**Kick-off: pallet labeller**

Small food plants and regional warehouses still label pallets by hand at the end of the line. Labels get forgotten, or stuck on the wrong load. The integrators who build these lines want a print-and-apply pallet labeller that stands beside the conveyor. We expect to sell 150 a year. It is a mid-priced product: cost matters, but so does a line that keeps running.

What it must do:
- Print A5 labels and put them on the near side of the load, on one end, or on both during one stop. Both labels take no more than 30 s.
- Place each label wholly between 850 and 1,200 mm above the floor, and at least 30 mm from the load's corner.
- Accept pallets whose near side stands 200 to 450 mm from the machine's frame. We may choose where the machine stands along the conveyor; the pallet's end then repeats within 30 mm either way. Faces may be 3 degrees out of square.
- Read each barcode back on the load.
- Run an eight-hour shift on one roll at 60 pallets an hour, two labels each. Rolls are up to 300 mm across on a 76 mm core, with a 168 mm liner. Operators change all consumables without tools.

Safety: nothing that reaches out may press steadily on a person with more than 150 N. Opening a door, pressing stop, or opening the conveyor's own guard must stop all motion.

Site: indoors, 5 to 40 °C, carton dust. There is 230 V single phase, of which we may draw 320 W, and dry air at 6 bar. Floor space is 1.4 x 1.1 m including feet, with 2.5 m of headroom. The machine weighs at most 210 kg and stands without floor bolts.

---

**Reaching two faces from one side**

The label weighs about 5 g, so payload decides nothing. Reach does. With the pallet 450 mm away, an end label must go past the corner, turn and come back against the end face. A 148 mm label set 30 mm in has its middle 450 + 30 + 74 = 554 mm from the frame.

My first idea is a swinging arm with a pad at its tip. At a radius of 660 mm it meets a load 200 mm away at asin(200/660) = 18 degrees, and one 450 mm away at 43 degrees. The pad would be square at one distance only. I therefore choose three axes: a 400 mm slide along the conveyor, a 750 mm arm across it, and a 90 degree swivel at the nose. At full stroke the swivel axis stands 570 mm outside the frame and the unturned pad face 660 mm.

The label height fixes the stack. The pad's middle is 1,025 mm above the floor, the slide and pedestal stand below the arm, and the printer hangs above it. At home the head passes 3 mm under the peel edge and takes the label straight onto the pad. When the slide moves, the pad's top passes only 2 mm under the printer's chassis, so the printer's height is set at assembly.

**Force outside the guard**

The arm works through an open window in the left side, so its force must be limited. An electric belt axis could do the job, but it needs a drive, an encoder and a safety-rated force limit. I only need stroke ends, one middle position and a stop on contact. Air does that with valves and sensors, and a sealed regulator limits the force.

Both linear axes use magnetically coupled rodless cylinders of 25 mm bore at 2.7 bar. The piston gives 491 mm² x 0.27 MPa = 133 N. At 3.2 bar it would give 157 N, and only friction would keep the push under 150 N. Their friction takes 1 to 1.5 bar, which leaves 59 to 83 N. Arm and head together stay under 10 kg, so starting them at 5 m/s² takes at most 50 N.

A barrel fixed to the pedestal would make the pedestal as long as the barrel, 870 mm. I let the barrel travel with the beam and tie its slider to the pedestal, whose deck is then 162 mm wide. Floating couplings keep rail misalignment out of the sliders.

The beam is a 40 x 40 extrusion in 6063 with a size 20 rail beneath, running in two blocks 64 mm apart. At full stroke a 4 kg head hangs 802 mm beyond the front block, and about 5.5 kg of beam hangs 386 mm beyond it. That is 31 + 21 = 52 N m, or 52/0.064 = 810 N on the rear block. The front one also carries the weight, about 900 N in all. Pressing an end label with at most 133 N loads it sideways with 133 x 866/64 = 1,800 N. Together that is at most 2.7 kN, and short blocks of this size are usually rated at 7 kN or more. The slide has two size 15 rails 200 mm apart. Shock absorbers of 4 J end each stroke; the arm brings ½ x 10 x 0.5² = 1.25 J plus the cylinder's push.

The swivel is a vane actuator of 3.7 N m. Its own shaft should not take the tamping force, so a hollow spindle in two 6903 bearings carries the head. A push of 110 N, more than the 83 N that friction leaves, acts 37.5 mm below the lower bearing, and the bearings are 19 mm apart. The lower one takes 110 x 56.5/19 = 327 N.

**A pad that gives**

The pad is 154 x 214 mm: a milled 6061 manifold behind an acetal face with 117 holes of 0.8 mm. It floats on four shoulder screws and springs, with 16 mm of travel. Each spring has 0.54 N/mm and is compressed by 12 mm at rest and 28 mm at the end, so the four press with 26 to 60 N. The screws rock in flared acetal bushes, so the pad can lean 4 degrees.

One sensor sees the load 120 mm ahead and slows the stroke to 100 mm/s. Another trips after 4 mm of give. The remaining 12 mm give the valves 120 ms to reverse.

**Printing and loading from the side**

I print by thermal transfer. A 24 mm silicone platen turns at 1,310 degrees/s, which feeds 274 mm/s, so a label and its gap take 0.8 s. At the platen I count 0.26 N m for the liner clutch, 0.07 for the ribbon clutch, 42 N x 0.3 x 12 mm = 0.15 for the head's pressure, and 0.24 for a 20 N paper pull. That makes 0.72 N m. A NEMA 17 stepper through a 3:1 belt is rated here for 1 N m at the platen.

A plate across the front of both platen and head would trap the web. Each therefore has its own outboard plate, and paper and ribbon slide in through the slot between them. A lever and cam lift the head by about 11 mm and hold it open. The felt clutches let the take-ups slip as their rolls grow. Roller clutches let them rest while the web is drawn back; since these run directly on the platen shaft, it is C45, hardened to 58 HRC and ground there.

**Frame and processes at 150 a year**

I compare the frame with 60 x 60 x 3 steel tube. Its 684 mm² weighs 5.4 kg/m, so 15 m come to 80 kg. The aluminium sections come to roughly 53 kg. Steel would use up the margin under 210 kg, and would need welding and separate panel fixings. The aluminium profiles have slots that hold panes and panels in gaskets, and screw ports for the end joints. They are sawn, then drilled and tapped in jigs.

Most covers are laser-cut and bent; where two bends meet, the corner stays open for relief. Most plates start as laser blanks, and their seats and holes follow on the mill or in a jig. Shafts and rollers are turned. The operator panel's bezel is printed in nylon powder, since this volume hardly pays for a mould. Rails, cylinders, valves, print head, sensors and safety relay are bought.

**Hoses, assembly and service**

A free hose loop follows the slide, and a cable chain of 90 mm bend radius follows the arm. The edge of the plate that tows the chain is only 5 mm behind the turned pad's free face, so a load beside it would be hit before the stroke reverses. Close behind the nose, 255 to 295 mm from the frame at full stroke, the plate would spoil end labels on all loads nearer than about 300 mm. I set it 120 mm further back, at 135 to 175 mm, and lengthen the nose cover to meet it. The chain is three links shorter for that, 24 of 40 mm, so its bend needs no more room in the cabinet. The printer's loom runs under the roof, away from both.

The frame is built first, then the shelf with its controller goes in from the front. The applicator is tested on a bench and enters from the left; the printer enters from the front and hangs on two uprights. Roof and doors close the cabinet. For a new roll the operator opens the folding front door, loosens thumb screws and turns the head lever.

**Check against the brief**

- Faces and distances: met. At full stroke the tow plate reaches 175 mm from the frame, 25 mm short of the nearest load. I set the frame's front 400 mm ahead of the pallet's end. At the near limit of 370 mm the turning pad's corner reaches 358 mm, so it clears a square end by 12 mm. An end 3 degrees out of square can take 14 mm of that, so on such lines the frame goes 10 mm further forward. The side label then still lies 46 mm from the corner.
- Label position: met. It lies 920 to 1,130 mm above the floor. The end label is 46 mm from the corner at 450 mm distance; the side label is at least 56 mm from it.
- Time: about 14 s of printing and motion for both labels, against 30 s. Valve delays are to be tested.
- Faces 3 degrees out of square: the pad can lean far enough. In the worst direction only about 8 mm of travel, or 80 ms, remains after the sensor trips. For an end label, the corner of a load 200 mm away can then come within 90 - 16 - 19 = 55 mm of the beam's middle. The free hoses between tow plate and nose reach out to 66 mm there, and would be pushed aside by up to 11 mm. A guide must hold them within 55 mm there; it isn't in the model yet. To be tested.
- Reading back: side label to be tested. End label missed. The reader sits low and looks up by 20 degrees, and with this stop position the slide can draw back only about 70 mm. The pallet would have to stop further back, which then costs the side label. A second reader, fixed beside the conveyor, must read the end label as the pallet leaves; its place has to be worked out, and it adds to the cost.
- One roll a shift: met. 66,150 mm² of paper at 0.2 mm is 331 m, or 1,550 labels against 960.
- Change without tools: met for labels, liner and ribbon.
- Steady force: met by sum, 83 N if the cylinders' friction takes at least 1 bar, and 133 N without any friction. The regulator's 2.7 bar leaves 0.35 bar for its own error. The swivel's 3.7 N m gives 48 N square to the pad's face at its edge, 77 mm to the side of the swivel's axis. The force is still to be measured, and the impact at 500 mm/s to be tested. Where friction takes 1.5 bar, 59 N still move the arm; the slower strokes are to be timed.
- Stops: the stop button, four door switches and the conveyor guard's contacts act on one relay, which cuts valves and motor and dumps the air. To be tested. The window stays open, so safety also depends on the installer fitting that guard. Its terminals leave the works unbridged, so that the relay can't close until the guard is wired in. In the works' own trials a two-channel switch on a lead stands in for the guard. It comes off before packing, and the last check is that the reset button then no longer closes the relay.
- Power: met by sum. 150 W for the head, 67 W for motor and valves and about 15 W for the rest make 232 W, or some 273 W at the socket.
- Air at 6 bar: met. The cylinders need 2.7 bar, and the swivel and ejector are specified at 6 bar. Temperature and dust: to be tested.
- Size: met, 1,270 x 956 mm over feet and handles, 2,208 mm to the beacon's top.
- Mass: met, 185 kg, or about 197 kg with a full roll.
- Standing free: met. Even a push of 133 N at 1,025 mm tips with only 136 N m. The weight holds with 544 N m even if its centre is only 300 mm from the feet it would tip over.
- Cost: not costed. Parts, work and the second reader have to be added up before release.

One limit remains outside the brief. With most holes bare the suction is only about 1 kPa, so labels much shorter than A5 need the unused holes covered.

**End barcodes**

The model that follows doesn't have the second reader. This point decides its release, because end labels can't be read back without it.

design.py (build123d, millimetres) builds the pieces and their assembly, and ends with product, the parts list, where each made piece names the folder of its shop programs. Its other words: bodies: what moves as one, the first standing still; joins: how the copies of a body hold; joints: a tree, each at 0 in the pose drawn; stops: copies that meet at the end of a range; couples: gears, screws, belts and cables; followers: pushed along until they touch; springs: their two ends; cables: drawn only; order: each copy with the way it comes from, and how far; show: about six seconds of the product at work; bends: pressed aside as the other moves; yearly: how many are made in a year; spec: the ratings, loads, sizes and flows of such a product; drives: what moves each axis; tools: tool points with their payload. Part 1 of 5:

FILE: design.py
"""Print-and-apply pallet labeller: a guarded cabinet, a label printer, and a three-axis pneumatic arm with a vacuum pad."""

import math
from collections import Counter
from functools import cache

from build123d import *


X, Y, Z = Vector(1, 0, 0), Vector(0, 1, 0), Vector(0, 0, 1)
HERE = Location()
CUT = Mode.SUBTRACT
PITCH = {3: 0.5, 4: 0.7, 5: 0.8, 6: 1, 8: 1.25, 10: 1.5, 12: 1.75, 22: 1.5}
FINE = 1  # the pitch of M8 sensors (IEC 60947-5-2), of M10 shock absorbers and fittings, and of the KM4 nut
CLEAR = {3: 3.4, 3.5: 4.5, 4: 4.5, 5: 5.5, 6: 6.6}
CAP, BUTTON, SUNK, GRUB, TAPPING = "ISO4762", "ISO7380", "ISO10642", "ISO4026", "TAPPING"
HEADS = {CAP: {3: (5.5, 3), 4: (7, 4), 5: (8.5, 5), 6: (10, 6)}, TAPPING: {3.5: (6.6, 2.9)},
         BUTTON: {3: (5.7, 1.65), 4: (7.6, 2.2), 5: (9.5, 2.75), 6: (10.5, 3.3)}, SUNK: {3: (6.72, 1.86), 4: (8.96, 2.48), 5: (11.2, 3.1)}}
KEY = {3: 2, 3.5: 2, 4: 2.5, 5: 3, 6: 4}
BEARINGS = {6801: (12, 14.9, 18.1, 21, 5), 6903: (17, 21.2, 25.8, 30, 7)}  # bore, shoulders of the rings, outside, width
TIGHT, DOWEL_FIT = 0.01, 0.03  # interference of the bearings and of the dowels in their seats
ACCESS, EDGE_BREAK = 11, 0.3  # the hole that an M6 button head passes through; the chamfer on cut edges that a hand meets
CLINCH = {3: (4.2, 6.3, 1.5), 4: (5.4, 7.9, 2)}  # self-clinching nuts: shank, body, height


def at(point, way=Z, x=None):
    """A place whose z points along way."""
    way = Vector(way).normalized()
    return Location(Plane(Vector(point), x_dir=x or (Y if abs(way.X) > 0.99 else (X - way * way.X)), z_dir=way))


def polar(centre, radius, degrees):
    return centre[0] + radius * math.cos(math.radians(degrees)), centre[1] + radius * math.sin(math.radians(degrees))


def spot(place, *point):
    return (place * Pos(*point)).position


def heading(place, way=Z):
    return (place * Pos(way)).position - place.position


class Fixing:
    """A set of like screws. The points lie under the heads, which face along way; grip is the thickness that they clamp."""

    sets = []

    def __init__(self, name, standard, d, length, grip, way, points, frame=HERE):
        self.name, self.standard, self.d, self.length, self.grip, self.frame = name, standard, d, length, grip, frame
        self.seats = [at(p, way) for p in points]
        self.places = [frame * s for s in self.seats]
        self.way = heading(frame, way)
        first = sum(len(f.seats) for f in Fixing.sets if f.name == name) + 1
        self.copies = [f"{name}-{first + k}" for k in range(len(points))]
        Fixing.sets.append(self)


# ---------------------------------------------------------------- Cabinet
LENGTH, DEPTH, POST = 1160, 880, 60
POST_FOOT, ROOF = 80, 1908
FLOOR_Z, TOP_Z, BRACE_Z, MID_Z = 723, ROOF - POST / 2, 380, 1200  # middles of the rails
PORT, BAND, LIP, SLOT, SLOT_DEPTH = 13, 8, 2, 7, 5.5  # the profiles' screw ports, slotted walls and slots
POST_WALL, RAIL_WALL, DOOR_WALL = 5, 4, 6  # the plain walls, each thick enough for an M4 thread
BRACE, STRUT, STILE, FLAT = 50, 40, 30, 30
SPAN_X, SPAN_Y = LENGTH - 2 * POST, DEPTH - 2 * POST
LEFT, RIGHT, FRONT, REAR = POST / 2, LENGTH - POST / 2, POST / 2, DEPTH - POST / 2  # middles of the posts
MULLION_X = 752
SILL_Z = FLOOR_Z - PORT
END_X, BACK_Y = RIGHT + PORT, REAR + PORT  # planes of the fixed panels
OPEN_LOW, OPEN_HIGH = FLOOR_Z + POST / 2, TOP_Z - POST / 2
FLOOR_SHEET, ROOF_SHEET, PANEL, PANE = 3, 1.5, 2, 4
FLOOR_TOP = FLOOR_Z + STRUT / 2 + FLOOR_SHEET
FLOOR_BEARERS = (160, 410, 1000)
UPRIGHTS = (120, 315)
FLANGE, ANCHOR_BORE, ANCHOR_GROOVE = 4, 10, 20  # the foot insert's flange; the hidden connectors
CAVITY = POST - POST_WALL - BAND  # the hollow of a post, which lies toward its outer corner
CAVITY_AT = (POST_WALL - BAND) / 2
FOOT_STEM = 150
BEACON = Pos(1058, 780, ROOF + ROOF_SHEET)

POSTS = [at((x, y, POST_FOOT), Z, way) for x, y, way in ((LEFT, FRONT, X), (RIGHT, FRONT, Y), (RIGHT, REAR, -X), (LEFT, REAR, -Y))]
FEET = [Pos(p.position.X, p.position.Y, 0) for p in POSTS]
FRONT_FLOOR, FRONT_TOP = at((POST, FRONT, FLOOR_Z), X, Y), at((POST, FRONT, TOP_Z), X, -Z)
REAR_FLOOR, REAR_TOP = at((POST, REAR, FLOOR_Z), X, Z), at((LENGTH - POST, REAR, TOP_Z), -X, -Z)
RIGHT_FLOOR, RIGHT_TOP, LEFT_TOP = at((RIGHT, POST, FLOOR_Z), Y, -X), at((RIGHT, POST, TOP_Z), Y, -Z), at((LEFT, POST, TOP_Z), Y, X)
SILL, MID_RAIL = at((LEFT, POST, SILL_Z), Y, X), at((END_X, POST, MID_Z), Y, Z)
MULLION = at((MULLION_X, REAR, OPEN_LOW), Z, -Y)
LONG_BRACES = [at((POST, y, BRACE_Z), X, Z) for y in (FRONT, REAR)]
SHORT_BRACES = [at((x, POST, BRACE_Z), Y, Z) for x in (LEFT, RIGHT)]
BEARERS = [at((x, POST, z), Y, Z) for xs, z in ((FLOOR_BEARERS, FLOOR_Z), (UPRIGHTS, TOP_Z)) for x in xs]
ANCHORED = [(p, SPAN_X) for p in LONG_BRACES] + [(p, SPAN_Y) for p in SHORT_BRACES + BEARERS]
ANCHORS = [p * end for p, length in ANCHORED for end in (HERE, at((0, 0, length), -Z))]
ANCHOR_SCREWS = [Fixing("Anchor screw", GRUB, 5, 8, 0, -X, [(-11.5, 0, z) for z in (ANCHOR_GROOVE, length - ANCHOR_GROOVE)], p) for p, length in ANCHORED]


def ports(u, z):
    return [(u + a, z + b) for a in (-PORT, PORT) for b in (-PORT, PORT)]


LEFT_PORTS = ports(LEFT, TOP_Z) + [(LEFT - PORT, SILL_Z), (LEFT + PORT, SILL_Z)]
RIGHT_PORTS = ports(RIGHT, TOP_Z) + ports(RIGHT, FLOOR_Z) + [(END_X, MID_Z - PORT), (END_X, MID_Z + PORT)]
LONG_SCREWS = {(y, way): Fixing("Frame screw", BUTTON, 6, 25, BAND, X * way, [(x, u, z) for u, z in ports(y, TOP_Z) + ports(y, FLOOR_Z)])
               for y in (FRONT, REAR) for x, way in ((POST - BAND, -1), (LENGTH - POST + BAND, 1))}
SHORT_SCREWS = {(x, way): Fixing("Frame screw", BUTTON, 6, 25, BAND, Y * way, [(u, y, z) for u, z in holes])
                for x, holes in ((LEFT, LEFT_PORTS), (RIGHT, RIGHT_PORTS)) for y, way in ((POST - BAND, -1), (DEPTH - POST + BAND, 1))}
MULLION_SCREWS = [Fixing("Mullion screw", CAP, 6, 80, POST, Z * way, [(MULLION_X + a, BACK_Y, z + way * POST / 2) for a in (-PORT, PORT)]) for z, way in ((FLOOR_Z, -1), (TOP_Z, 1))]
INSERT_SCREWS = [Fixing("Insert screw", BUTTON, 5, 20, BAND + 0.3, X, [(POST / 2, 0, 12)], p) for p in POSTS]
ROOF_SCREWS = Fixing("Roof screw", BUTTON, 4, 6, ROOF_SHEET, Z, [(x, y, ROOF + ROOF_SHEET) for x, y in
                     [(x, y) for x in (200, LENGTH / 2, LENGTH - 200) for y in (FRONT, REAR)] + [(LEFT, DEPTH / 2), (RIGHT, DEPTH / 2)]])
FLOOR_SCREWS = Fixing("Floor screw", BUTTON, 6, 12, FLOOR_SHEET, Z, [(FLOOR_BEARERS[2], y, FLOOR_TOP) for y in (122, DEPTH - 122)])
BEACON_SCREWS = Fixing("Beacon screw", BUTTON, 4, 10, ROOF_SHEET, -Z, [(*polar((0, 0), 25, a), -ROOF_SHEET) for a in (90, 210, 330)], BEACON)

# Fixed panels: the middle of each opening, and its size
END_PANE_SIZE, END_PANEL_SIZE = (SPAN_Y, OPEN_HIGH - MID_Z - POST / 2), (SPAN_Y, MID_Z - POST / 2 - OPEN_LOW)
BACK_PANEL_SIZE = (LENGTH - POST - MULLION_X - POST / 2, OPEN_HIGH - OPEN_LOW)
END_PANE = at((END_X, DEPTH / 2, OPEN_HIGH - END_PANE_SIZE[1] / 2), X, Y)
END_PANEL = at((END_X, DEPTH / 2, OPEN_LOW + END_PANEL_SIZE[1] / 2), X, Y)
BACK_PANEL = at((LENGTH - POST - BACK_PANEL_SIZE[0] / 2, BACK_Y, (OPEN_LOW + OPEN_HIGH) / 2), -Y, X)
PANEL_LAP, DOOR_LAP, DOOR_GROOVE = 4, 9, 10.5  # how far a sheet stands in the frame's slots, and in the deep groove of a door
STOP_AT, RESET_AT, AIR_AT, VALVES_AT = (-352, 165), (-352, 105), (345, 80), (343, -115)  # on the end panel
GLANDS_AT = [(285, 185), (240, 185), (195, 185)]  # for the mains, the line's signals and the conveyor's guard
REGULATOR = END_PANEL * at((*AIR_AT, -PANEL / 2), -Z, X)
REGULATOR_SCREWS = Fixing("Regulator screw", BUTTON, 4, 10, PANEL, Z, [(AIR_AT[0] + a, AIR_AT[1], PANEL / 2) for a in (-16, 16)], END_PANEL)
BASE_VALVES = END_PANEL * at((*VALVES_AT, -PANEL / 2), -Z, X)
LIMITER_AT = (235, -10)  # the regulator that limits the force of both cylinders
LIMITER = END_PANEL * at((*LIMITER_AT, -PANEL / 2), -Z, X)
LIMITER_SCREWS = Fixing("Regulator screw", BUTTON, 4, 10, PANEL, Z, [(LIMITER_AT[0] + a, LIMITER_AT[1], PANEL / 2) for a in (-12, 12)], END_PANEL)
VALVE_HOLES = [(0, y, 5) for y in (-46, 46)]
BASE_VALVE_SCREWS = Fixing("Panel screw", BUTTON, 4, 12, PANEL + 5, -Z, [(x, y, -PANEL) for x, y, _ in VALVE_HOLES], BASE_VALVES)
BUTTONS, GLANDS = [[END_PANEL * Pos(*p, PANEL / 2) for p in points] for points in ((STOP_AT, RESET_AT), GLANDS_AT)]

# ---------------------------------------------------------------- Doors: x across, y inward, z up, from the lower left corner
GAP = 4
DOOR_Z, DOOR_TOP, SIDE_Z = OPEN_LOW + 5, OPEN_HIGH - GAP, SILL_Z + FLAT / 2 + 2
DOOR_H, SIDE_H = DOOR_TOP - DOOR_Z, DOOR_TOP - SIDE_Z
LEAF_W, BACK_W, SIDE_W = (SPAN_X - 3 * GAP) / 2, MULLION_X - POST / 2 - POST - 2 * GAP, SPAN_Y - 2 * GAP
SIDE_BAR = 1221 - SIDE_Z  # the rail over the arm's opening
LEFT_LEAF, RIGHT_LEAF = Pos(POST + GAP, 0, DOOR_Z), Pos(POST + 2 * GAP + LEAF_W, 0, DOOR_Z)
BACK_DOOR, SIDE_DOOR = at((POST + GAP + BACK_W, DEPTH, DOOR_Z), Z, -X), at((0, DEPTH - POST - GAP, SIDE_Z), Z, -Y)
DOOR_BARS, SIDE_BARS = (STILE / 2, DOOR_H - STILE / 2), (STILE / 2, SIDE_BAR, SIDE_H - STILE / 2)
DOORS = [(LEFT_LEAF, LEAF_W, DOOR_BARS), (RIGHT_LEAF, LEAF_W, DOOR_BARS), (BACK_DOOR, BACK_W, DOOR_BARS), (SIDE_DOOR, SIDE_W, SIDE_BARS)]
DOOR_SCREWS = [[Fixing("Door screw", BUTTON, 6, 40, STILE - SLOT_DEPTH, X * way, [(x, STILE / 2, z) for z in bars], door)
                for x, way in ((SLOT_DEPTH, -1), (w - SLOT_DEPTH, 1))] for door, w, bars in DOORS]
GLAZING = [door * at((w / 2, STILE / 2, (bars[-2] + bars[-1]) / 2), -Y, X) for door, w, bars in DOORS]
LEAF_GLASS, BACK_GLASS, SIDE_GLASS = [(w - 2 * STILE, bars[-1] - bars[-2] - STILE) for _, w, bars in DOORS[1:]]
HINGE_IN, HINGE_H, KNUCKLE, HINGE_HOLE, HINGE_PITCH = 113, 90, 7, (STILE + GAP) / 2, 50
HINGES = [door * at((x, y, z), Z * up, X * side) for door, x, y, h, up, side in (
    (LEFT_LEAF, LEAF_W + GAP / 2, STILE + KNUCKLE, DOOR_H, -1, 1), (RIGHT_LEAF, LEAF_W + GAP / 2, -KNUCKLE, DOOR_H, 1, 1),
    (BACK_DOOR, BACK_W + GAP / 2, -KNUCKLE, DOOR_H, 1, 1), (SIDE_DOOR, -GAP / 2, -KNUCKLE, SIDE_H, -1, -1)) for z in (HINGE_IN, h - HINGE_IN)]
LEAF_SCREWS, WING_SCREWS = [[Fixing("Hinge screw", SUNK, 4, 12, KNUCKLE, -Y, [(side * HINGE_HOLE, 0, s * HINGE_PITCH / 2) for s in (-1, 1)], h) for h in HINGES] for side in (1, -1)]
HANDLE_Z, HANDLE_PITCH = DOOR_H / 2, 114
HANDLES = [door * Pos(STILE / 2, 0, HANDLE_Z) for door in (LEFT_LEAF, BACK_DOOR)]
HANDLE_SCREWS = [Fixing("Handle screw", BUTTON, 5, 40, STILE, Y, [(0, STILE, s * HANDLE_PITCH / 2) for s in (-1, 1)], h) for h in HANDLES]
SWITCH_H, SWITCH_D, SWITCH_GAP = 24, 27, 2  # a shut door stays clear of its switch
SWITCH_AT = [door * Pos(x, 0, bars[-1] + STILE / 2) for (door, _, bars), x in zip(DOORS, (56, 110, 56, 660))]
SWITCHES = [p * Pos(0, STILE + SWITCH_GAP, GAP - SWITCH_H) for p in SWITCH_AT]
SWITCH_SCREWS = [Fixing("Switch screw", CAP, 4, 30, SWITCH_H, -Z, [(x, SWITCH_D - 5, 0) for x in (-28, 28)], p) for p in SWITCHES]
BUFFER_H, BUFFER_D, BUFFER_PAD = 18, SWITCH_D + SWITCH_GAP, 5  # the doors shut on rubber-faced stops: five under the roof rails, three on the floor rails
DOOR_STOPS = ([DOORS[k][0] * at((x, STILE, DOORS[k][2][-1] + STILE / 2 + GAP), -Z, -X) for k, x in ((0, 160), (0, 458), (1, 30), (2, 160), (3, 560))]
              + [DOORS[k][0] * Pos(56, STILE, OPEN_LOW - DOOR_Z) for k in (0, 1, 2)])
DOOR_STOP_SCREWS = [Fixing("Buffer screw", CAP, 4, 16, 10, Z, [(x, BUFFER_D - 5, 10) for x in (-14, 14)], p) for p in DOOR_STOPS]

# Operator panel, on the pane of the right leaf
BEZEL_W, BEZEL_H, BEZEL_R, BEZEL_D = 226, 134, 50, 28
FACE_W, FACE_H, FACE_R, FACE_Z, FACE_T = 190, 100, 34, 24, 3
KEYPAD_W, KEYPAD_H, BACKING, TAPE = 104, 92, 1.5, 0.5
OPERATOR = GLAZING[1] * Pos(0, 0, PANE / 2)
BEZEL_SCREWS = Fixing("Bezel screw", TAPPING, 3.5, 16, PANE + BACKING, -Z, [(x, y, -PANE - BACKING) for x in (-80, 80) for y in (-40, 40)], OPERATOR)
PANEL_LEAD = (62, -15)

# ---------------------------------------------------------------- Shelf, controller and safety box
SHEET = 1.5
SHELF_W, SHELF_D, SHELF_LIP = END_X - FLAT / 2 - 658, SPAN_Y - 1, 60
SHELF = Pos(END_X - FLAT / 2 - SHELF_W, DEPTH - POST - SHELF_D, 1219)
SHELF_Z = MID_Z - SHELF.position.Z
SHELF_SIDE_SCREWS = Fixing("Shelf screw", BUTTON, 5, 8, SHEET, -X, [(SHELF_W - SHEET, y, SHELF_Z) for y in (60, SHELF_D / 2, SHELF_D - 60)], SHELF)
SHELF_REAR_SCREWS = Fixing("Shelf screw", BUTTON, 5, 8, SHEET, -Y, [(MULLION_X - SHELF.position.X, SHELF_D - SHEET, z) for z in (SHELF_Z, SHELF_Z - 25)], SHELF)
SHELF_ARM_L = LENGTH - POST - SHELF.position.X
SHELF_ARM = at((SHELF.position.X, SHELF.position.Y - FLAT / 2, SHELF.position.Z - POST / 2), X, Z)
SHELF_ARM_SCREWS = Fixing("Frame screw", BUTTON, 6, 25, BAND, Z, [(x, 0, SHELF_ARM_L + BAND) for x in (-PORT, PORT)], SHELF_ARM)
SHELF_FRONT_SCREWS = Fixing("Shelf screw", BUTTON, 5, 8, SHEET, Y, [(x, SHEET, -POST / 2) for x in (40, 300)], SHELF)
SHELF_LEADS = [(212, 340), (342, 360)]  # for the mains and for the signals
BOX_W, BOX_D, BOX_H, BOX_FOOT = 400, 240, 114, 17
CONTROLLER = Pos(889, 200, SHELF.position.Z + BOX_FOOT)
TRAY_W, TRAY_H = BOX_W - 2 * SHEET - 0.4, BOX_H - SHEET - 0.2
BOX_FEET = [(x, y) for x in (-150, 150) for y in (-95, 95)]
FOOT_SCREWS = Fixing("Controller screw", BUTTON, 4, 25, BOX_FOOT + SHEET, -Z, [(x, y, -BOX_FOOT - SHEET) for x, y in BOX_FEET], CONTROLLER)
LID_SCREWS = [Fixing("Lid screw", BUTTON, 3, 6, SHEET + 0.2, X * s, [(s * BOX_W / 2, y, 14) for y in (-90, 90)], CONTROLLER) for s in (-1, 1)]
SUPPLY = Pos(-75, 20, SHEET)
SUPPLY_SCREWS = Fixing("Supply screw", BUTTON, 4, 6, SHEET, -Z, [(x, y, -SHEET) for x in (-75, 75) for y in (-25, 25)], CONTROLLER * SUPPLY)
BOARD_W, BOARD_D, BOARD_T, STANDOFF = 130, 150, 1.6, 8
BOARD = Pos(115, -5, STANDOFF)
BOARD_HOLES = [(x * (BOARD_W / 2 - 5), y * (BOARD_D / 2 - 5)) for x in (-1, 1) for y in (-1, 0, 1)]
BOARD_SCREWS = Fixing("Board screw", BUTTON, 3, 6, BOARD_T, Z, [(x, y, BOARD_T) for x, y in BOARD_HOLES], CONTROLLER * BOARD)
BOARD_PLUGS = {"supply": (-55, -22), "printer": (-26, 63), "applicator": (14, 63), "slide": (42, 63), "safety": (54, 34), "beacon": (54, -30), "panel": (54, -50), "line": (15, -63)}
EARTHS = [CONTROLLER * Pos(-112, 98, SHEET), CONTROLLER * at((-100, BOX_D / 2, 25), Y, X), SHELF * Pos(170, 420, 0),
          END_PANEL * at((150, 120, -PANEL / 2), -Z, -X), BACK_PANEL * at((-65, -187, PANEL / 2), Z, X)]  # studs on the rear panel, and in the controller, behind it, on the shelf and on the end panel
EARTH_SHEETS = (SHEET, SHEET, SHEET, PANEL, PANEL)
INLET = at((-150, BOX_D / 2, 70), Y, X)
INLET_W, INLET_H, BUSH_HOLE = 48, 28, 44  # a bush lets the widest plug through, Micro-Fit with 24 ways, 37 x 11
BOX_BUSHES = [at((x, BOX_D / 2, 74), Y, X) for x in (89, 150)]
SAFETY = at((765, 445, SHELF.position.Z - SHEET), -Z, X)
SAFETY_W, SAFETY_D, SAFETY_H = 100, 150, 126  # its depth takes a relay of 22.5 x 99 x 114.5 with room for the wires
SAFETY_SCREWS = Fixing("Box screw", BUTTON, 3, 8, 4, Z, [(0, s * (SAFETY_D / 2 + 8), 4) for s in (-1, 1)], SAFETY)
DIN_SCREWS = Fixing("DIN screw", BUTTON, 3, 6, 1, Z, [(x, 0, 1) for x in (-30, 30)], SAFETY)
HOSE_CLIP = Pos(850, 500, FLOOR_TOP)
CABLE_CLIP = BACK_PANEL * Pos(36, 524, PANEL / 2)

# ---------------------------------------------------------------- Applicator
SLIDE_STROKE, ARM_STROKE, SWIVEL, PAD_TRAVEL = 400, 750, 90, 16
HOME_Y, PEEL_X = 240, 90  # the middle of the web, and the plane of the pad at home
SLIDE_AT, ARM_AT = 320, 478
PAD_U = 90  # swivel axis to pad face
RISER_H, BASE_T = 20, 10
BASE = Pos(sum(FLOOR_BEARERS[:2]) / 2, 420, FLOOR_TOP + RISER_H + BASE_T)
RAILS = {15: (15, 15, 34, 61, 26), 20: (20, 15.5, 42, 50, 32)}  # rail width and height, block width and length, screws across
GUIDE_H, RAIL_PITCH = 28, 60
BASE_L, BASE_X, RISER_X, RAIL_X, SLIDE_RAIL = 620, (-150, 165), (FLOOR_BEARERS[1] - FLOOR_BEARERS[0]) / 2, 100, 600
BARREL, BARREL_END, END_LENGTH, SLIDER_L, SLIDER_W = 27, 32, 25, 70, 40  # rodless cylinders of 25 bore
LIMIT_BAR = 2.7  # the force limiter's setting, which keeps the push under 150 N even without friction; a magnetically coupled cylinder needs 1 to 1.5 bar of it just to move
END_HOLES, SLIDER_HOLES = (-10, 10), [(a, b) for a in (-14, 14) for b in (-25, 25)]
SLIDE_CYLINDER_L, BEAM_L = [stroke + SLIDER_L + 2 * END_LENGTH for stroke in (SLIDE_STROKE, ARM_STROKE)]
CARRIAGE_T, CARRIAGE_W, CARRIAGE_L, CARRIAGE_MID = 15, 236, 160, -20
CARRIAGE = Pos(BASE.position.X, HOME_Y + SLIDE_AT, BASE.position.Z + GUIDE_H)
CYLINDER_X, CYLINDER_Z = 142, GUIDE_H + CARRIAGE_T - SLIDER_W / 2
SLIDE_CYLINDER = at((CYLINDER_X, 0, CYLINDER_Z), Y, X)
SLIDE_SLIDER = at((CYLINDER_X, CARRIAGE_MID, CYLINDER_Z - GUIDE_H), Y, X)
CYLINDER_FEET = [at((CYLINDER_X, s * SLIDE_CYLINDER_L / 2, 0), Z, X * s) for s in (-1, 1)]
STOP_T, STOP_OUT, STOP_Z = 15, 10, GUIDE_H + CARRIAGE_T / 2
STOPS = [at((-40, s * ((SLIDE_STROKE + CARRIAGE_L) / 2 + STOP_OUT), 0), Z, X * s) for s in (-1, 1)]
STOP_ABSORBER, STOP_SENSOR = at((-10, -STOP_OUT, STOP_Z), Y), at((13, 2 - STOP_OUT, STOP_Z), Y)
SIDE_SENSOR = at((40, CARRIAGE.position.Y - BASE.position.Y + CARRIAGE_MID + CARRIAGE_L / 2 - 3, GUIDE_H - 4), -Z)  # sees the carriage arrive for the side label


def rail_holes(length):
    count = math.ceil(length / RAIL_PITCH)
    return [(k - (count - 1) / 2) * RAIL_PITCH for k in range(count)]


SLIDE_RAILS = [at((x, 0, 0), Z, Y) for x in (-RAIL_X, RAIL_X)]
SLIDE_RAIL_SCREWS = [Fixing("Rail screw", CAP, 4, 16, 9.5, Z, [(x, 0, 9.5) for x in rail_holes(SLIDE_RAIL)], BASE * p) for p in SLIDE_RAILS]
BASE_SCREWS = Fixing("Base screw", CAP, 6, 40, BASE_T + RISER_H + FLOOR_SHEET, Z, [(x, y * (BASE_L / 2 - 12), 0) for x in (-RISER_X, RISER_X) for y in (-1, 1)], BASE)
STOP_SCREWS = [Fixing("Stop screw", BUTTON, 5, 20, BASE_T, -Z, [(x, STOP_T / 2, -BASE_T) for x in (-16, 16)], BASE * p) for p in STOPS]
FOOT_END_SCREWS = [Fixing("Cylinder screw", BUTTON, 5, 12, 3, Y, [(x, 3, CYLINDER_Z) for x in END_HOLES], BASE * p) for p in CYLINDER_FEET]
FOOT_BASE_SCREWS = [Fixing("Cylinder screw", BUTTON, 5, 12, 3, Z, [(x, 20, 3) for x in END_HOLES], BASE * p) for p in CYLINDER_FEET]
SLIDE_BLOCKS = [at((x, CARRIAGE_MID + y, -GUIDE_H), Z, Y) for x in (-RAIL_X, RAIL_X) for y in (-45, 45)]
BLOCK_HOLES = {15: [(a, b * RAILS[15][4] / 2) for a in (-13, 13) for b in (-1, 1)], 20: [(0, b * RAILS[20][4] / 2) for b in (-1, 1)]}
SLIDE_BLOCK_SCREWS = Fixing("Block screw", CAP, 4, 20, CARRIAGE_T, Z, [spot(p, a, b, GUIDE_H + CARRIAGE_T) for p in SLIDE_BLOCKS for a, b in BLOCK_HOLES[15]], CARRIAGE)
# Each slider drives through a floating coupling: a stud in a cross slot, free by 1 mm across the stroke both ways
DRIVER_T, DRIVER_LIFT, FLOAT_T, FLOAT_GAP, FLOAT_PIN = 4, 8, 4, 4, 8
DRIVER_Z = CARRIAGE_T + DRIVER_LIFT
SLIDE_FLOAT = at((CYLINDER_X, CARRIAGE_MID, CARRIAGE_T), Z, Y)
DRIVER_SCREWS = Fixing("Driver screw", BUTTON, 5, 25, DRIVER_T + DRIVER_LIFT, Z, [(108, CARRIAGE_MID + y, DRIVER_Z + DRIVER_T) for y in (-18, 18)], CARRIAGE)
SLIDER_SCREWS = Fixing("Float screw", BUTTON, 5, 12, FLOAT_T, Z, [(b, a, FLOAT_T) for a, b in SLIDER_HOLES], CARRIAGE * SLIDE_FLOAT)
WALL_T, WALL_H, WALL_X, WALL_Y, WALL_HOLES = 12, 98, 73, (-78, 38), (-70, 30)
DECK_Z = CARRIAGE_T + WALL_H
DECK_TOP = DECK_Z + WALL_T
SEAT_Z, SEAT_W = DECK_TOP - 2, RAILS[20][2] + 0.15  # the milled seat whose shoulders locate the arm's blocks
WALLS = [Pos(x, 0, CARRIAGE_T) for x in (-WALL_X, WALL_X)]
WALL_SCREWS = Fixing("Wall screw", BUTTON, 5, 25, CARRIAGE_T, -Z, [(x, y, 0) for x in (-WALL_X, WALL_X) for y in WALL_HOLES], CARRIAGE)
DECK_SCREWS = Fixing("Deck screw", SUNK, 5, 25, WALL_T, Z, [(x, y, DECK_TOP) for x in (-WALL_X, WALL_X) for y in WALL_HOLES], CARRIAGE)
PEDESTAL_SCREWS = Fixing("Pedestal screw", BUTTON, 3, 6, SHEET, -Y, [(x, WALL_Y[0] - SHEET, CARRIAGE_T + WALL_H / 2 + z) for x in (-WALL_X, WALL_X) for z in (-22, 22)], CARRIAGE)
VALVES = Pos(-17, -18, CARRIAGE_T)
VALVE_SCREWS = Fixing("Valve screw", CAP, 4, 10, 5, Z, VALVE_HOLES, CARRIAGE * VALVES)

# Arm and head: the origin is on the swivel axis, level with the top of the beam
BEAM, BEAM_X, END_T, ARM_CYLINDER_Y, BEAM_PORT = 40, 24, 10, -42, (15.5, 15)
ARM = Pos(PEEL_X + PAD_U - ARM_AT, CARRIAGE.position.Y, CARRIAGE.position.Z + SEAT_Z + GUIDE_H + BEAM)
BEAM_PLACE = at((BEAM_X, 0, -BEAM / 2), X, Y)
ARM_MID = BEAM_X + BEAM_L / 2
ARM_CYLINDER, ARM_RAIL = at((ARM_MID, ARM_CYLINDER_Y, -BEAM / 2), X, Y), at((ARM_MID, 0, -BEAM), -Z, X)
SLIDER_X = PEEL_X + PAD_U + BEAM_X + END_LENGTH + SLIDER_L / 2 - CARRIAGE.position.X
ARM_SLIDER = at((SLIDER_X, ARM_CYLINDER_Y, SEAT_Z + GUIDE_H + BEAM / 2), X, Y)
ARM_BLOCKS = [at((SLIDER_X + x, 0, SEAT_Z + GUIDE_H), -Z, X) for x in (-32, 32)]
ARM_FLOAT = at((SLIDER_X, ARM_CYLINDER_Y, SEAT_Z + GUIDE_H), -Z, X)
DRIVER_BLOCK, DRIVER_L, DRIVER_W, ABSORBER_Z = Pos(SLIDER_X, ARM_CYLINDER_Y, DECK_TOP), 100, 38, 10.5
DRIVER_H = SEAT_Z + GUIDE_H - FLOAT_T - FLOAT_GAP - DECK_TOP
ARM_ABSORBERS = [at((s * (SLIDER_L / 2 + END_LENGTH), 0, ABSORBER_Z), X * -s) for s in (-1, 1)]
ARM_BLOCK_SCREWS = Fixing("Guide screw", CAP, 5, 16, SEAT_Z - DECK_Z, -Z, [spot(p, a, b, GUIDE_H + SEAT_Z - DECK_Z) for p in ARM_BLOCKS for a, b in BLOCK_HOLES[20]], CARRIAGE)
ARM_SLIDER_SCREWS = Fixing("Slider screw", CAP, 5, 25, WALL_T, -Z, [(b, a, -WALL_T) for a, b in SLIDER_HOLES], CARRIAGE * DRIVER_BLOCK)
ARM_FLOAT_SCREWS = Fixing("Float screw", BUTTON, 5, 12, FLOAT_T, Z, [(b, a, FLOAT_T) for a, b in SLIDER_HOLES], CARRIAGE * ARM_FLOAT)
ARM_RAIL_SCREWS = Fixing("Beam screw", CAP, 5, 16, 7, Z, [(x, 0, 7) for x in rail_holes(BEAM_L)], ARM * ARM_RAIL)
END_POINTS = [(a * BEAM_PORT[0], b * BEAM_PORT[1] - BEAM / 2) for a in (-1, 1) for b in (-1, 1)] + [(ARM_CYLINDER_Y + y, -BEAM / 2) for y in END_HOLES]
END_SCREWS = [Fixing("End screw", BUTTON, 5, 20, END_T, X * s, [(ARM_MID + s * (BEAM_L / 2 + END_T), y, z) for y, z in END_POINTS], ARM) for s in (-1, 1)]
END_PLATES = [Pos(BEAM_X - END_T, 0, 0), Pos(BEAM_X + BEAM_L, 0, 0)]
END_DROP = 62
SOCKET = at((BEAM_X - END_T / 2, -52, -END_DROP), -Z)
SERVICE_SOCKET = at((BEAM_X - END_T / 2, -60, -36), -Y, X)
MOUNT_T, ACTUATOR_D, ACTUATOR_H = 10, 63, 45
MOUNT_SCREWS = Fixing("Mount screw", CAP, 5, 16, MOUNT_T, Z, [(x, y, MOUNT_T) for x in (50, 70) for y in (-7, 7)], ARM)
HOUSING_Z, HOUSING_H, HOUSING_FLANGE = MOUNT_T + ACTUATOR_H, 35, 8
DAMPER_Z, DAMPER_T, DAMPER_EAR, DAMPER_ANGLES = HOUSING_Z + HOUSING_FLANGE, 15, (14, 30), (-120, -2)  # the swivel's outside stops
DAMPER_R, DAMPER_STROKE, STRIKER_D = 42, 6, 10  # at half stroke each shock absorber is tangent to its striker's circle
SWIVEL_SCREWS = Fixing("Swivel screw", CAP, 4, 70, ACTUATOR_H + HOUSING_FLANGE + 8, Z, [(*polar((0, 0), 26, a), DAMPER_Z + 8) for a in (60, 180, 300)], ARM)
SWIVEL_ABSORBERS = [Rot(0, 0, a) * at((DAMPER_R, s * (STRIKER_D + DAMPER_STROKE) / 2, DAMPER_Z + DAMPER_T / 2), Y * s) for a, s in zip(DAMPER_ANGLES, (1, -1))]
DAMPER_NUT = DAMPER_EAR[1] - (STRIKER_D + DAMPER_STROKE) / 2
STRIKERS = [spot(Rot(0, 0, turn) * p, 0, 0, -STRIKER_D / 2) for p, turn in zip(SWIVEL_ABSORBERS, (0, SWIVEL))]
SWIVEL_BEARINGS = (HOUSING_Z + 9, HOUSING_Z + HOUSING_H - 7)
YOKE_Z, YOKE_T = 104, 10
YOKE_SCREWS = Fixing("Yoke screw", CAP, 4, 20, YOKE_T, Z, [(*polar((0, 0), 14, a), YOKE_Z + YOKE_T) for a in (45, 135, 225, 315)], ARM)
STRIKER_SCREWS = Fixing("Striker screw", BUTTON, 6, 20, YOKE_T, Z, [(p.X, p.Y, YOKE_Z + YOKE_T) for p in STRIKERS], ARM)
SPINDLE_SCREW = Fixing("Spindle screw", GRUB, 5, 8, 0, X, [(12, 0, YOKE_Z - 6)], ARM)
HEAD_R, HEAD_LOW, HEAD_TOP, HEAD_U, LID_T = 75, -65, 137, 53, 6
BACK_U, BACK_T, FACE_SKIN, MANIFOLD_T = 40, 8, 3, 12
MANIFOLD_U = PAD_U - FACE_SKIN - MANIFOLD_T
PAD_W, PAD_H, PAD_PITCH, PAD_HOLE = 154, 214, 16, 0.8  # takes a label of 150 x 210; the fine holes keep 1 kPa of suction on a bare pad
PAD_Z, CHANNEL_DEPTH = HEAD_TOP - PAD_H / 2, 3
PAD_PINS = [(y, z) for y in (-56, 56) for z in (-50, 85)]  # the lower pins pass under the beam when the head is turned
BUFFERS, PAD_PORT, PAD_SENSOR, EJECTOR = [(0, PAD_Z - 45), (0, PAD_Z + 45)], (-2 * PAD_PITCH, 58), (42, 52), (-58, PAD_Z)
PAD_SENSOR_RANGE, PAD_TRIP, PIN_THREAD, EJECTOR_T = 15, 4, 11, 20
PAD_BUSH, PAD_THROAT = 13, 8.4  # the pins rock in the flared bushes, so that the pad can lean 4 degrees either way
PAD_SEAT, PIN_HOLE = 6, 10  # each bush sits in a counterbore, behind whose floor the pin's head stops the pad
BACK_SCREWS = Fixing("Back screw", BUTTON, 5, 20, BACK_T, -X, [(-BACK_U - BACK_T, y, YOKE_Z + YOKE_T / 2) for y in (-32, 32)], ARM)
FACE_SCREWS = Fixing("Face screw", SUNK, 3, 12, FACE_SKIN, -X, [(-PAD_U, y, PAD_Z + z) for y in (-72, 72) for z in (-100, -34, 34, 100)], ARM)
EJECTOR_SCREWS = Fixing("Ejector screw", CAP, 3, 25, EJECTOR_T, X, [(EJECTOR_T - BACK_U, EJECTOR[0], EJECTOR[1] + z) for z in (-38, 38)], ARM)
SCANNER_TILT, HANGER_T, HANGER_Y, HANGER_KNEE = 20, 3, (-45, 48), (-6, HEAD_LOW - 3)  # the reader looks up at the label that has just been put on
HANGER_LEG = at((HANGER_KNEE[0], 0, HANGER_KNEE[1]), Vector(-math.cos(math.radians(SCANNER_TILT)), 0, math.sin(math.radians(SCANNER_TILT))), Y)
SCANNER, APPROACH = HANGER_LEG * Pos(-20, 51), HANGER_LEG * at((36, 56, 20), -Z)  # the approach sensor sees the load 120 ahead of the pad
SCANNER_PLUG = SCANNER * at((10, 24, 0), -Z)
HANGER_SCREWS = Fixing("Hanger screw", BUTTON, 4, 10, HANGER_T, -Z, [(-BACK_U - BACK_T / 2, y, HANGER_KNEE[1]) for y in (-30, 30)], ARM)
SCANNER_SCREWS = Fixing("Hanger screw", BUTTON, 4, 10, HANGER_T, -Z, [(x, 5, -HANGER_T) for x in (-15, 15)], ARM * SCANNER)
SKIRT_SCREWS = [Fixing("Head screw", BUTTON, 3, 6, SHEET, Y * s, [(-BACK_U - BACK_T / 2, s * HEAD_R, z) for z in (-48, 118)], ARM) for s in (-1, 1)]
SHELL_SCREWS = [Fixing("Head screw", BUTTON, 3, 6, SHEET, Vector(*polar((0, 0), 1, a), 0), [(*polar((0, 0), HEAD_R, a), YOKE_Z + YOKE_T / 2)], ARM) for a in (-50, 50)]
CAP_SCREWS = Fixing("Cap screw", SUNK, 3, 12, LID_T, Z, [(-BACK_U - BACK_T / 2, y, HEAD_TOP) for y in (-50, 50)], ARM)
NOSE_X, NOSE_Y, NOSE_Z, NOSE_SPACER, STRIP_T = (28, 435), (-68.5, 20), -64, 30, 4
NOSE_T = 2  # the cover's sheet, stiff enough to be tumbled
NOSE_SCREWS = Fixing("Nose screw", BUTTON, 4, 40, NOSE_SPACER + NOSE_T, Z, [(x, 0, NOSE_SPACER + NOSE_T) for x in (110, 370)], ARM)
TOW_X, TOW_T = (395, 435), 10  # at full stroke the plate stays within 175 of the frame, clear of the nearest load
TOW_SCREWS = Fixing("Mount screw", CAP, 5, 16, TOW_T, Z, [(x, 0, TOW_T) for x in (TOW_X[0] + 9, TOW_X[1] - 9)], ARM)
NOSE_FACE_SCREW = Fixing("Nose face screw", BUTTON, 3, 8, NOSE_T, -Y, [(418, NOSE_Y[0], TOW_T / 2)], ARM)
STRIP_SCREWS = Fixing("Strip screw", BUTTON, 3, 6, NOSE_T, -Y, [(x, NOSE_Y[0], NOSE_Z + 8) for x in (112, 366)], ARM)

# Cable chain: the origin is the middle of its bend, which rolls from 535 to 910 over the arm's stroke, in free air behind the beam.
CHAIN_W, CHAIN_H, CHAIN_R, CHAIN_LINK, CHAIN_TAB, CHAIN_Y, BEND_X = 38, 22, 90, 40, 20, 53, 670
CHAIN_WALL, LOWER_RUN, UPPER_RUN = 2.5, 135, 5
MOVING_END = ARM * Pos(TOW_X[1], CHAIN_Y, TOW_T + CHAIN_H / 2)
CHAIN = Pos(BEND_X, MOVING_END.position.Y, MOVING_END.position.Z - CHAIN_R)
CHAIN_SEAT = CHAIN.position.Z - CHAIN_R - CHAIN_H / 2 - CARRIAGE.position.Z
MOVING_SCREWS = Fixing("Chain screw", BUTTON, 4, 10, 2, Z, [(-CHAIN_TAB / 2, s * (CHAIN_W / 2 + 5), 2 - CHAIN_H / 2) for s in (-1, 1)], MOVING_END)
CHAIN_BOLTS = Fixing("Chain bolt", BUTTON, 4, 12, 6, Z, [(-LOWER_RUN - CHAIN_TAB / 2, y, 3 - CHAIN_R - CHAIN_H / 2) for y in (-9, 9)], CHAIN)
BRACKET_SCREWS = Fixing("Bracket screw, thread lock", BUTTON, 5, 12, 3, Z, [(x, CHAIN_Y, DECK_TOP + 3) for x in (32, 70)], CARRIAGE)

# ---------------------------------------------------------------- Printer: the origin is on the platen's axis, in the front face of the chassis
PLATEN_R, WEB_W, WEB_T, CHASSIS_T, SPAN = 12, 168, 0.2, 10, 197  # SPAN: chassis to outboard plate
WEB_Y = -95
PRINTER = Pos(PEEL_X - PLATEN_R - 1, HOME_Y - WEB_Y, 1180)
REEL, REEL_R, ROLL_R, CORE_D = (463, 266), 160, 67, 76
REWIND, LINER_R, LINER_CORE = (122, 280), 60, 50
RIBBON_IN, RIBBON_OUT, RIBBON_CORE = (148, 105), (223, 20), 25
SPINDLES = (RIBBON_IN, RIBBON_OUT, REWIND)
GRIPS, GRIP_CORD, GRIP_GROOVE = (WEB_Y - 60, WEB_Y + 60), 3, 4  # two O-rings on the hub hold the labels' core
WEB_EDGE, MANDREL_END, PLUNGERS = WEB_Y + WEB_W / 2, -183, (-155, -80)  # each mandrel has a shoulder at the web's inner edge; ball plungers hold the ribbon's cores
LINER_D, CLASP_WIRE, CLASP_BOW, CLASP_END, CLASP_BEND = 42, 4, -203, -4, 10  # the liner is wound over a clasp, and comes loose when that is pulled out
ROLLER_R, ROLLER_L, ROD_D = 12, 188, 12
GUIDE_D, GUIDE_W, GUIDED = 36, 7, (0, 2)  # collars on the first and the last roller stand 0.4 from the web
GUIDE_YS = [WEB_Y + s * (WEB_W / 2 + 0.4 + GUIDE_W / 2) for s in (1, -1)]
DANCER_L, DANCER_TAIL, DANCER_W, DANCER_ANGLE, DANCER_SWING, DANCER_Y, DANCER_T = 235, 150, 36, -79.5, 20, 24, 10
ROLLERS = [(269, 184), (241, 145), (PLATEN_R + WEB_T + ROLLER_R, 145), polar(REEL, DANCER_L, DANCER_ANGLE)]
LINER_BAR, COVER_RODS = (-5, 172), [(172, 57), (262, -20)]
HEAD_X, BRACKET_X, BRACKET_T, PIVOT, HEAD_LIFT = 12.5, 20.5, 12, (26.5, 44), 16.4
RIBBON_BARS, BAR_D, HEAD_FACE, HEAD_EDGE = [(25, 70), (38, -26)], 8, (-8, 28), 2
PEEL_T, PEEL_Z, PEEL_BAR = 3, (-45, -15), (8, 12)  # a stainless flat with round edges, on a bar
PEEL_TIP, PEEL_HOLES, AIR_TUBE = (PLATEN_R - PEEL_T / 2, PEEL_Z[0] + PEEL_T / 2), [(5, -17), (5, -23)], (-3, -40)
# Platen and head each stand out from the chassis with a plate of their own, so that web and ribbon go in from the side through the slot between the two
SIDE_SLOT, PLATEN_BAR_W, PLATEN_BAR_Z, PLATEN_BAR_HOLES, PLATEN_BAR_PINS = (14, 18), 16, (16, 66), [(0, 31), (0, 51)], [(0, 21), (0, 61)]
SPRING_BAR_X, SPRING_BAR_T, SPRING_Z, SPRING_YS, SPRING_SEAT, SPRING_POCKET = 47, 20, 2, (WEB_Y - 40, WEB_Y + 40), 15, 14
HEAD_SENSOR = at((SPRING_BAR_X + 0.5, WEB_Y, SPRING_Z), X)  # sees the bracket when the head is open
HEAD_PLUGS = [(WEB_Y + 25, 23), (WEB_Y - 25, 23)]  # power and data
# With the lever shut the cam stands clear of the rod, so that the springs press the head into the platen.
# A turn of the lever lifts the head by 11 mm; the cam then passes its highest point, and the springs hold it on its flat
LIFT_ROD, LIFT_ROD_D, CAM, CAM_BASE, CAM_OPEN, CAM_TURN, CAM_T, CAM_HUB = (-189, 28), 8, (79, 13), 9.5, 15, 110, 10, (18, 16)
CAM_FLAT = ((CAM[0] - PIVOT[0]) * math.sin(math.radians(CAM_OPEN)) + (PIVOT[1] - CAM[1]) * math.cos(math.radians(CAM_OPEN)) - (PIVOT[1] - LIFT_ROD[1]) - LIFT_ROD_D / 2)
CAM_Y, CAM_FLAT_AT = -SPAN + 0.3, 4.5  # the cam's outer face, and the shaft's flat for its set screw
LEVER_STOPS = [polar(polar(CAM, 12, a), 7.5, a + side) for a, side in ((-90, -90), (CAM_TURN - 90, 90))]
HEAD_LEAD = (50, 72)
MOTOR_ANGLE, MOTOR_Y, SPACER = 37, 37, 24
MOTOR = polar((0, 0), 119, MOTOR_ANGLE)
SMALL_PULLEY, LARGE_PULLEY, TOOTHED_Y = 14.5, 45, 14  # HTD 3M, 16 and 48 teeth
DRIVE_GROOVE, CLUTCH_GROOVE, GROOVES_Y = 40, 36, (55, 63)
FREEWHEEL, PLATEN_END = (18, 26), 85.4  # a roller clutch HFL1226 in each drive pulley lets the take-ups rest while the web is drawn back; its two needle rows carry the belt's pull
JOURNAL_D, JOURNAL_RELIEF = 11.99, 1  # g6: the platen's shaft draws out of its bearings by hand; the end of its grinding relief
CLUTCH_SEAT, CLUTCH_NUT = 57, 70  # the floor of a clutch pulley's pocket, and the nut that sets its spring
CORD_POST = (266, 124)  # for the elastic cord that winds the ribbon back
CHASSIS_X, CHASSIS_LOW, CHASSIS_TOP, GUARD_Y = (-27, 284), -34, 330, 95.5
STOP_PIN, STOP_RADIUS = 10, 36
STOP_ANGLE = math.degrees(math.asin((DANCER_W + STOP_PIN) / 2 / STOP_RADIUS))
DANCER_STOPS = [polar(REEL, STOP_RADIUS, DANCER_ANGLE + a) for a in (STOP_ANGLE, -STOP_ANGLE - DANCER_SWING)]
SPRING_POSTS = [(300, 270), polar(REEL, DANCER_TAIL - 15, DANCER_ANGLE + 180)]
BRAKE_PIN, BRAKE_ANCHOR = polar(REEL, 70, DANCER_ANGLE), polar(REEL, 36, 0)
BRAKE_PIN_D, BRAKE_PIN_TIP, NECK_D, NECK_W, NECK_Y = 8, -6, 4, 3, -3  # the brake cord is tied in the pin's neck, where it stays when it is slack
HUB_L, HUB_D, HUB_NOSE, DISC_T, COLLAR_T, COLLAR_HEX, HUB_BEARING = 214, 75, 40, 3, 22, (56, 14), -12
UPRIGHT_Z = 175
UPRIGHT_L = TOP_Z - STRUT / 2 - PRINTER.position.Z - UPRIGHT_Z
GUSSET_T = 6


def on(point, y=0, way=Y):
    """A place on the printer whose z runs along a shaft, toward the rear."""
    return at((point[0], y, point[1]), way, X)

def from_rear(name, standard, d, length, points, y=CHASSIS_T, grip=CHASSIS_T):
    return Fixing(name, standard, d, length, grip, Y, [(x, y, z) for x, z in points], PRINTER)


def from_front(name, standard, d, length, points, y, grip):
    return Fixing(name, standard, d, length, grip, -Y, [(x, y, z) for x, z in points], PRINTER)


AXLE_L = ROLLER_L + 2
SPRING_BAR_HOLES = [(SPRING_BAR_X + SPRING_BAR_T / 2, SPRING_Z + z) for z in (-6, 6)]
GUIDE_SCREWS = [Fixing("Set screw", GRUB, 4, 6, 0, X, [(ROLLER_R + 6, 0, y) for y in GUIDE_YS], PRINTER * on(ROLLERS[k])) for k in GUIDED]
CAM_SCREW = Fixing("Set screw", GRUB, 4, 6, 0, -Z, [(CAM[0], CAM_Y + CAM_T / 2, CAM[1] - CAM_FLAT_AT - 6)], PRINTER)
PLATEN_END_SCREW = from_rear("Platen screw", BUTTON, 6, 12, [(0, 0)], PLATEN_END + 2, 2)
POST_SCREW = from_front("Post screw", BUTTON, 6, 20, [CORD_POST], 0, CHASSIS_T)
EDGE_SCREWS = Fixing("Edge screw", SUNK, 3, 10, PEEL_T, X, [(PLATEN_R, WEB_Y + y, -20) for y in (-65, 0, 65)], PRINTER)
ROD_SCREWS = from_rear("Rod screw", BUTTON, 6, 20, ROLLERS[:3] + [LINER_BAR] + COVER_RODS)
AXLE_SCREWS = from_front("Axle screw", BUTTON, 6, 12, ROLLERS[:3], -AXLE_L - 2, 2)
DANCER_AXLE_SCREW = from_front("Axle screw", BUTTON, 6, 12, ROLLERS[3:], -AXLE_L - 2, 2)
REEL_SCREW = from_front("Axle screw", BUTTON, 6, 12, [REEL], -HUB_L - 3.2, 2)
PIVOT_SCREW = from_rear("Axle screw", BUTTON, 6, 12, [REEL], DANCER_Y + DANCER_T + 2.2, 2)
COVER_SCREWS = [at((x, -SPAN - SHEET, z), -Y) for x, z in COVER_RODS]  # thumb screws
DANCER_SCREW = from_rear("Dancer screw", CAP, 6, 45, ROLLERS[3:], DANCER_Y + DANCER_T, DANCER_Y + DANCER_T)
BAR_SCREWS, PEEL_SCREWS, TIE_SCREWS, PLATEN_BAR_SCREWS = [(from_rear(name, BUTTON, d, 20, points), from_front(name, BUTTON, d, 20, points, -SPAN - CHASSIS_T, CHASSIS_T))
                                       for name, d, points in (("Bar screw", 4, RIBBON_BARS), ("Peel screw", 3, PEEL_HOLES), ("Tie screw", 5, SPRING_BAR_HOLES), ("Tie screw", 5, PLATEN_BAR_HOLES))]
HOUSING_HOLES = [polar((0, 0), 18.5, a) for a in (0, 120, 240)]
HOUSING_SCREWS = [Fixing("Housing screw", CAP, 4, 16, 5, Z, [(x, y, CHASSIS_T + 5) for x, y in HOUSING_HOLES], PRINTER * on(p)) for p in SPINDLES]
MANDREL_SCREWS = [Fixing(name, GRUB, 4, length, 0, X, [(6 + length, 0, -20)], PRINTER * on(p)) for p, name, length in zip(SPINDLES, ("Set screw", "Set screw", "Liner set screw"), (6, 6, 12))]
DISC_SCREWS = [Fixing("Set screw", GRUB, 4, 6, 0, X, [(12, 0, 43.5)], PRINTER * on(p)) for p in SPINDLES]
PLATEN_SCREW = Fixing("Set screw", GRUB, 4, 6, 0, X, [(12, 0, TOOTHED_Y + 15)], PRINTER * on((0, 0)))
MOTOR_PLACE = at((MOTOR[0], MOTOR_Y, MOTOR[1]), Y, Vector(math.cos(math.radians(MOTOR_ANGLE)), 0, math.sin(math.radians(MOTOR_ANGLE))))
PINION_SCREW = Fixing("Pinion screw", GRUB, 3, 6, 0, X, [(8, 0, TOOTHED_Y + 15 - MOTOR_Y)], PRINTER * MOTOR_PLACE)
MOTOR_SCREWS = Fixing("Motor screw", BUTTON, 3, 6, 3, -Z, [(x, y, -3) for x in (-15.5, 15.5) for y in (-15.5, 15.5)], PRINTER * MOTOR_PLACE)  # NEMA 17
BRIDGE_SCREWS = Fixing("Bridge screw", CAP, 6, 35, SPACER + 3, Z, [(0, y, 0) for y in (-30, 30)], PRINTER * MOTOR_PLACE)
PRINT_HEAD_SCREWS = Fixing("Print head screw", BUTTON, 3, 16, BRACKET_T, X, [(BRACKET_X + BRACKET_T, WEB_Y + y, 21) for y in (-65, 0, 65)], PRINTER)
LEVER = at((CAM[0], -SPAN - CHASSIS_T - 1 - CAM_HUB[1] / 2, CAM[1] - CAM_HUB[0] / 2), -Z)
TUBE_SCREW = Fixing("Tube screw", GRUB, 3, 4, 0, -Z, [(AIR_TUBE[0], CHASSIS_T / 2, AIR_TUBE[1] - 7)], PRINTER)
GAP_SENSOR, ROLL_SENSOR = (PLATEN_R, 105), (260, 270)
GAP_SCREWS = from_rear("Sensor screw", BUTTON, 3, 16, [(GAP_SENSOR[0] + x, GAP_SENSOR[1]) for x in (-6, 6)])
RIBBON_SENSOR = at((92, 0, -9.5), Y, Vector(*polar((0, 0), 1, 111), 0).rotate(Axis.X, 90))  # a fork on the ribbon's way to its take-up
RIBBON_GAP, RIBBON_FORK = 20, 32  # its gap takes the ribbon's run to an empty core and to a full roll
RIBBON_SENSOR_SCREWS = from_rear("Sensor screw", BUTTON, 3, 16, [tuple(spot(RIBBON_SENSOR, x, 0, 0))[::2] for x in (-6, 6)])
ROLL_SCREWS = from_rear("Sensor screw", BUTTON, 3, 16, [(ROLL_SENSOR[0] + 6, ROLL_SENSOR[1] + z) for z in (-17, 17)])
BRAKE_SCREW = from_front("Brake screw", BUTTON, 4, 10, [BRAKE_ANCHOR], -3, 3)
REEL_FACES = (WEB_Y + WEB_W / 2, WEB_Y - WEB_W / 2)
REEL_DISC_SCREWS = [Fixing("Disc screw", BUTTON, 3, 10, DISC_T, Z, [(*polar((0, 0), 27, a), y) for a in (60, 180, 300)], PRINTER * on(REEL)) for y in (REEL_FACES[0] + DISC_T, REEL_FACES[1])]
COLLAR_SCREW = on(REEL, REEL_FACES[1] - DISC_T - 14) * at((0, HUB_NOSE / 2, 0), Y)  # the tip of its thumb screw
GUARD_SCREWS = [Fixing("Guard screw", BUTTON, 4, 10, SHEET, X * s, [(x + s * SHEET, CHASSIS_T / 2, z) for z in (25, 130)], PRINTER) for x, s in zip(CHASSIS_X, (-1, 1))]
UPRIGHT_PLACES = [Pos(x, PRINTER.position.Y + CHASSIS_T + STRUT / 2, PRINTER.position.Z + UPRIGHT_Z) for x in UPRIGHTS]
CHASSIS_SCREWS = [from_front("Chassis screw", BUTTON, 6, 20, [(x - PRINTER.position.X, z) for z in (215, 310)], 0, CHASSIS_T) for x in UPRIGHTS]
GUSSETS = [p * at((-STRUT / 2, 0, UPRIGHT_L), -X, -Y) for p in UPRIGHT_PLACES]
GUSSET_SCREWS = [[Fixing("Gusset screw", BUTTON, 6, 16, GUSSET_T, Z, [(x, y, GUSSET_T) for x, y in holes], g)
                  for holes in (((0, STRUT / 2), (-80, STRUT / 2)), ((0, -20), (0, -60)))] for g in GUSSETS]
NUTS = [(f, Y) for f in (BASE_SCREWS, FLOOR_SCREWS, GUSSET_SCREWS[0][0], GUSSET_SCREWS[1][0])] + [(f, Z) for k in (0, 1) for f in (GUSSET_SCREWS[k][1], CHASSIS_SCREWS[k])]

# Earth leads end on the frame, the slide's base and the printer's chassis, each on a lug over a toothed washer that bites through the anodising
BONDS = [at((RIGHT - 2, 560, OPEN_LOW), Z, -Y), BASE * Pos(140, 300, 0), PRINTER * on((195, 215), CHASSIS_T) * Rot(0, 0, -90)]
BOND_SCREWS = [Fixing("Earth screw", BUTTON, 4, 10, 2, Z, [(0, 0, 2)], p) for p in BONDS]
LUGS = [p * Pos(0, 0, 1) for p in BONDS]

# ---------------------------------------------------------------- What it labels: a half pallet, 800 x 600, with seven layers of cartons
PALLET_W, PALLET_L, PALLET_H, LOAD_W, LAYER = 600, 800, 148, 590, 165
PALLET = Pos(ARM.position.X - PAD_U - 0.5 - LOAD_W / 2, 800, 0)
LABEL_X = 140


# ================================================================ Features that many pieces share
def slab(x0, x1, y0, y1, z0, z1, mode=Mode.ADD):
    with Locations(((x0 + x1) / 2, (y0 + y1) / 2, (z0 + z1) / 2)):
        return Box(abs(x1 - x0), abs(y1 - y0), abs(z1 - z0), mode=mode)


def rod(places, d, z0, z1, mode=Mode.ADD):
    """Round stock, or a hole, from z0 to z1 along the z of each place."""
    with Locations(*[p * Pos(0, 0, (z0 + z1) / 2) for p in (places if isinstance(places, list) else [places])]):
        return Cylinder(d / 2, abs(z1 - z0), mode=mode)


def tap(places, d, depth, blind=False, pitch=None):
    """A tapped hole that goes in against the z of each place; a blind one has its tapping drill three pitches deeper."""
    rod(places, d, 0.5, -depth, CUT)
    if blind:
        pitch = pitch or PITCH[d]
        rod(places, round(d - pitch, 1), 0, -depth - 3 * pitch, CUT)


def reamed(places, d, depth):
    """A blind reamed hole, with its pilot drill deeper."""
    rod(places, d, 0.5, -depth, CUT)
    rod(places, round(d - 0.2, 1), 0, -depth - 2, CUT)


def seats(fixings, place):
    """Each fixing with its screws' places, seen from a piece that stands at place (None: in the fixing's own frame)."""
    return [(f, f.seats if place is None else [place.inverse() * p for p in f.places]) for f in (fixings if isinstance(fixings, list) else [fixings])]


def clearance(fixings, place=None):
    """Clearance holes, with their countersinks."""
    for f, places in seats(fixings, place):
        rod(places, CLEAR[f.d], 0.5, -f.grip - 0.5, CUT)
        if f.standard == SUNK:
            d, high = HEADS[SUNK][f.d]
            with Locations(*[p * Pos(0, 0, -high / 2) for p in places]):
                Cone(f.d / 2, d / 2, high, mode=CUT)


def threaded(fixings, place=None, through=0):
    """The threads that the screws go into: blind, or through a wall of that thickness."""
    for f, places in seats(fixings, place):
        tap([p * Pos(0, 0, -f.grip) for p in places], f.d, through + 0.5 if through else math.ceil(f.length - f.grip + 1.5 * PITCH[f.d]), not through)


def clinched(fixings, place):
    """The holes of the clinch nuts that the screws go into."""
    for f, places in seats(fixings, place):
        rod(places, CLINCH[f.d][0], -f.grip, -f.grip - SHEET, CUT)


def outline(corners, plane=Plane.XY):
    """A closed outline through corners (u, v) or (u, v, radius)."""
    turns = []
    for before, corner, after in zip(corners[-1:] + corners, corners, corners[1:] + corners[:1]):
        p, radius = Vector(corner[:2]), corner[2] if len(corner) > 2 else 0
        a, b = (Vector(before[:2]) - p).normalized(), (Vector(after[:2]) - p).normalized()
        half = math.radians(a.get_angle(b)) / 2
        turns.append((p + a * (radius / math.tan(half)), p + (a + b).normalized() * (radius / math.sin(half) - radius), p + b * (radius / math.tan(half))) if radius else (p,))
    with BuildSketch(plane) as sketch:
        with BuildLine():
            for turn, following in zip(turns, turns[1:] + turns[:1]):
                if len(turn) > 1:
                    ThreePointArc(*turn)
                if (turn[-1] - following[0]).length > 1e-4:
                    Line(turn[-1], following[0])
        make_face()
    return sketch.sketch


def oblong(u0, u1, v0, v1, radius=0, plane=Plane.XY):
    return outline([(u0, v0, radius), (u1, v0, radius), (u1, v1, radius), (u0, v1, radius)], plane)
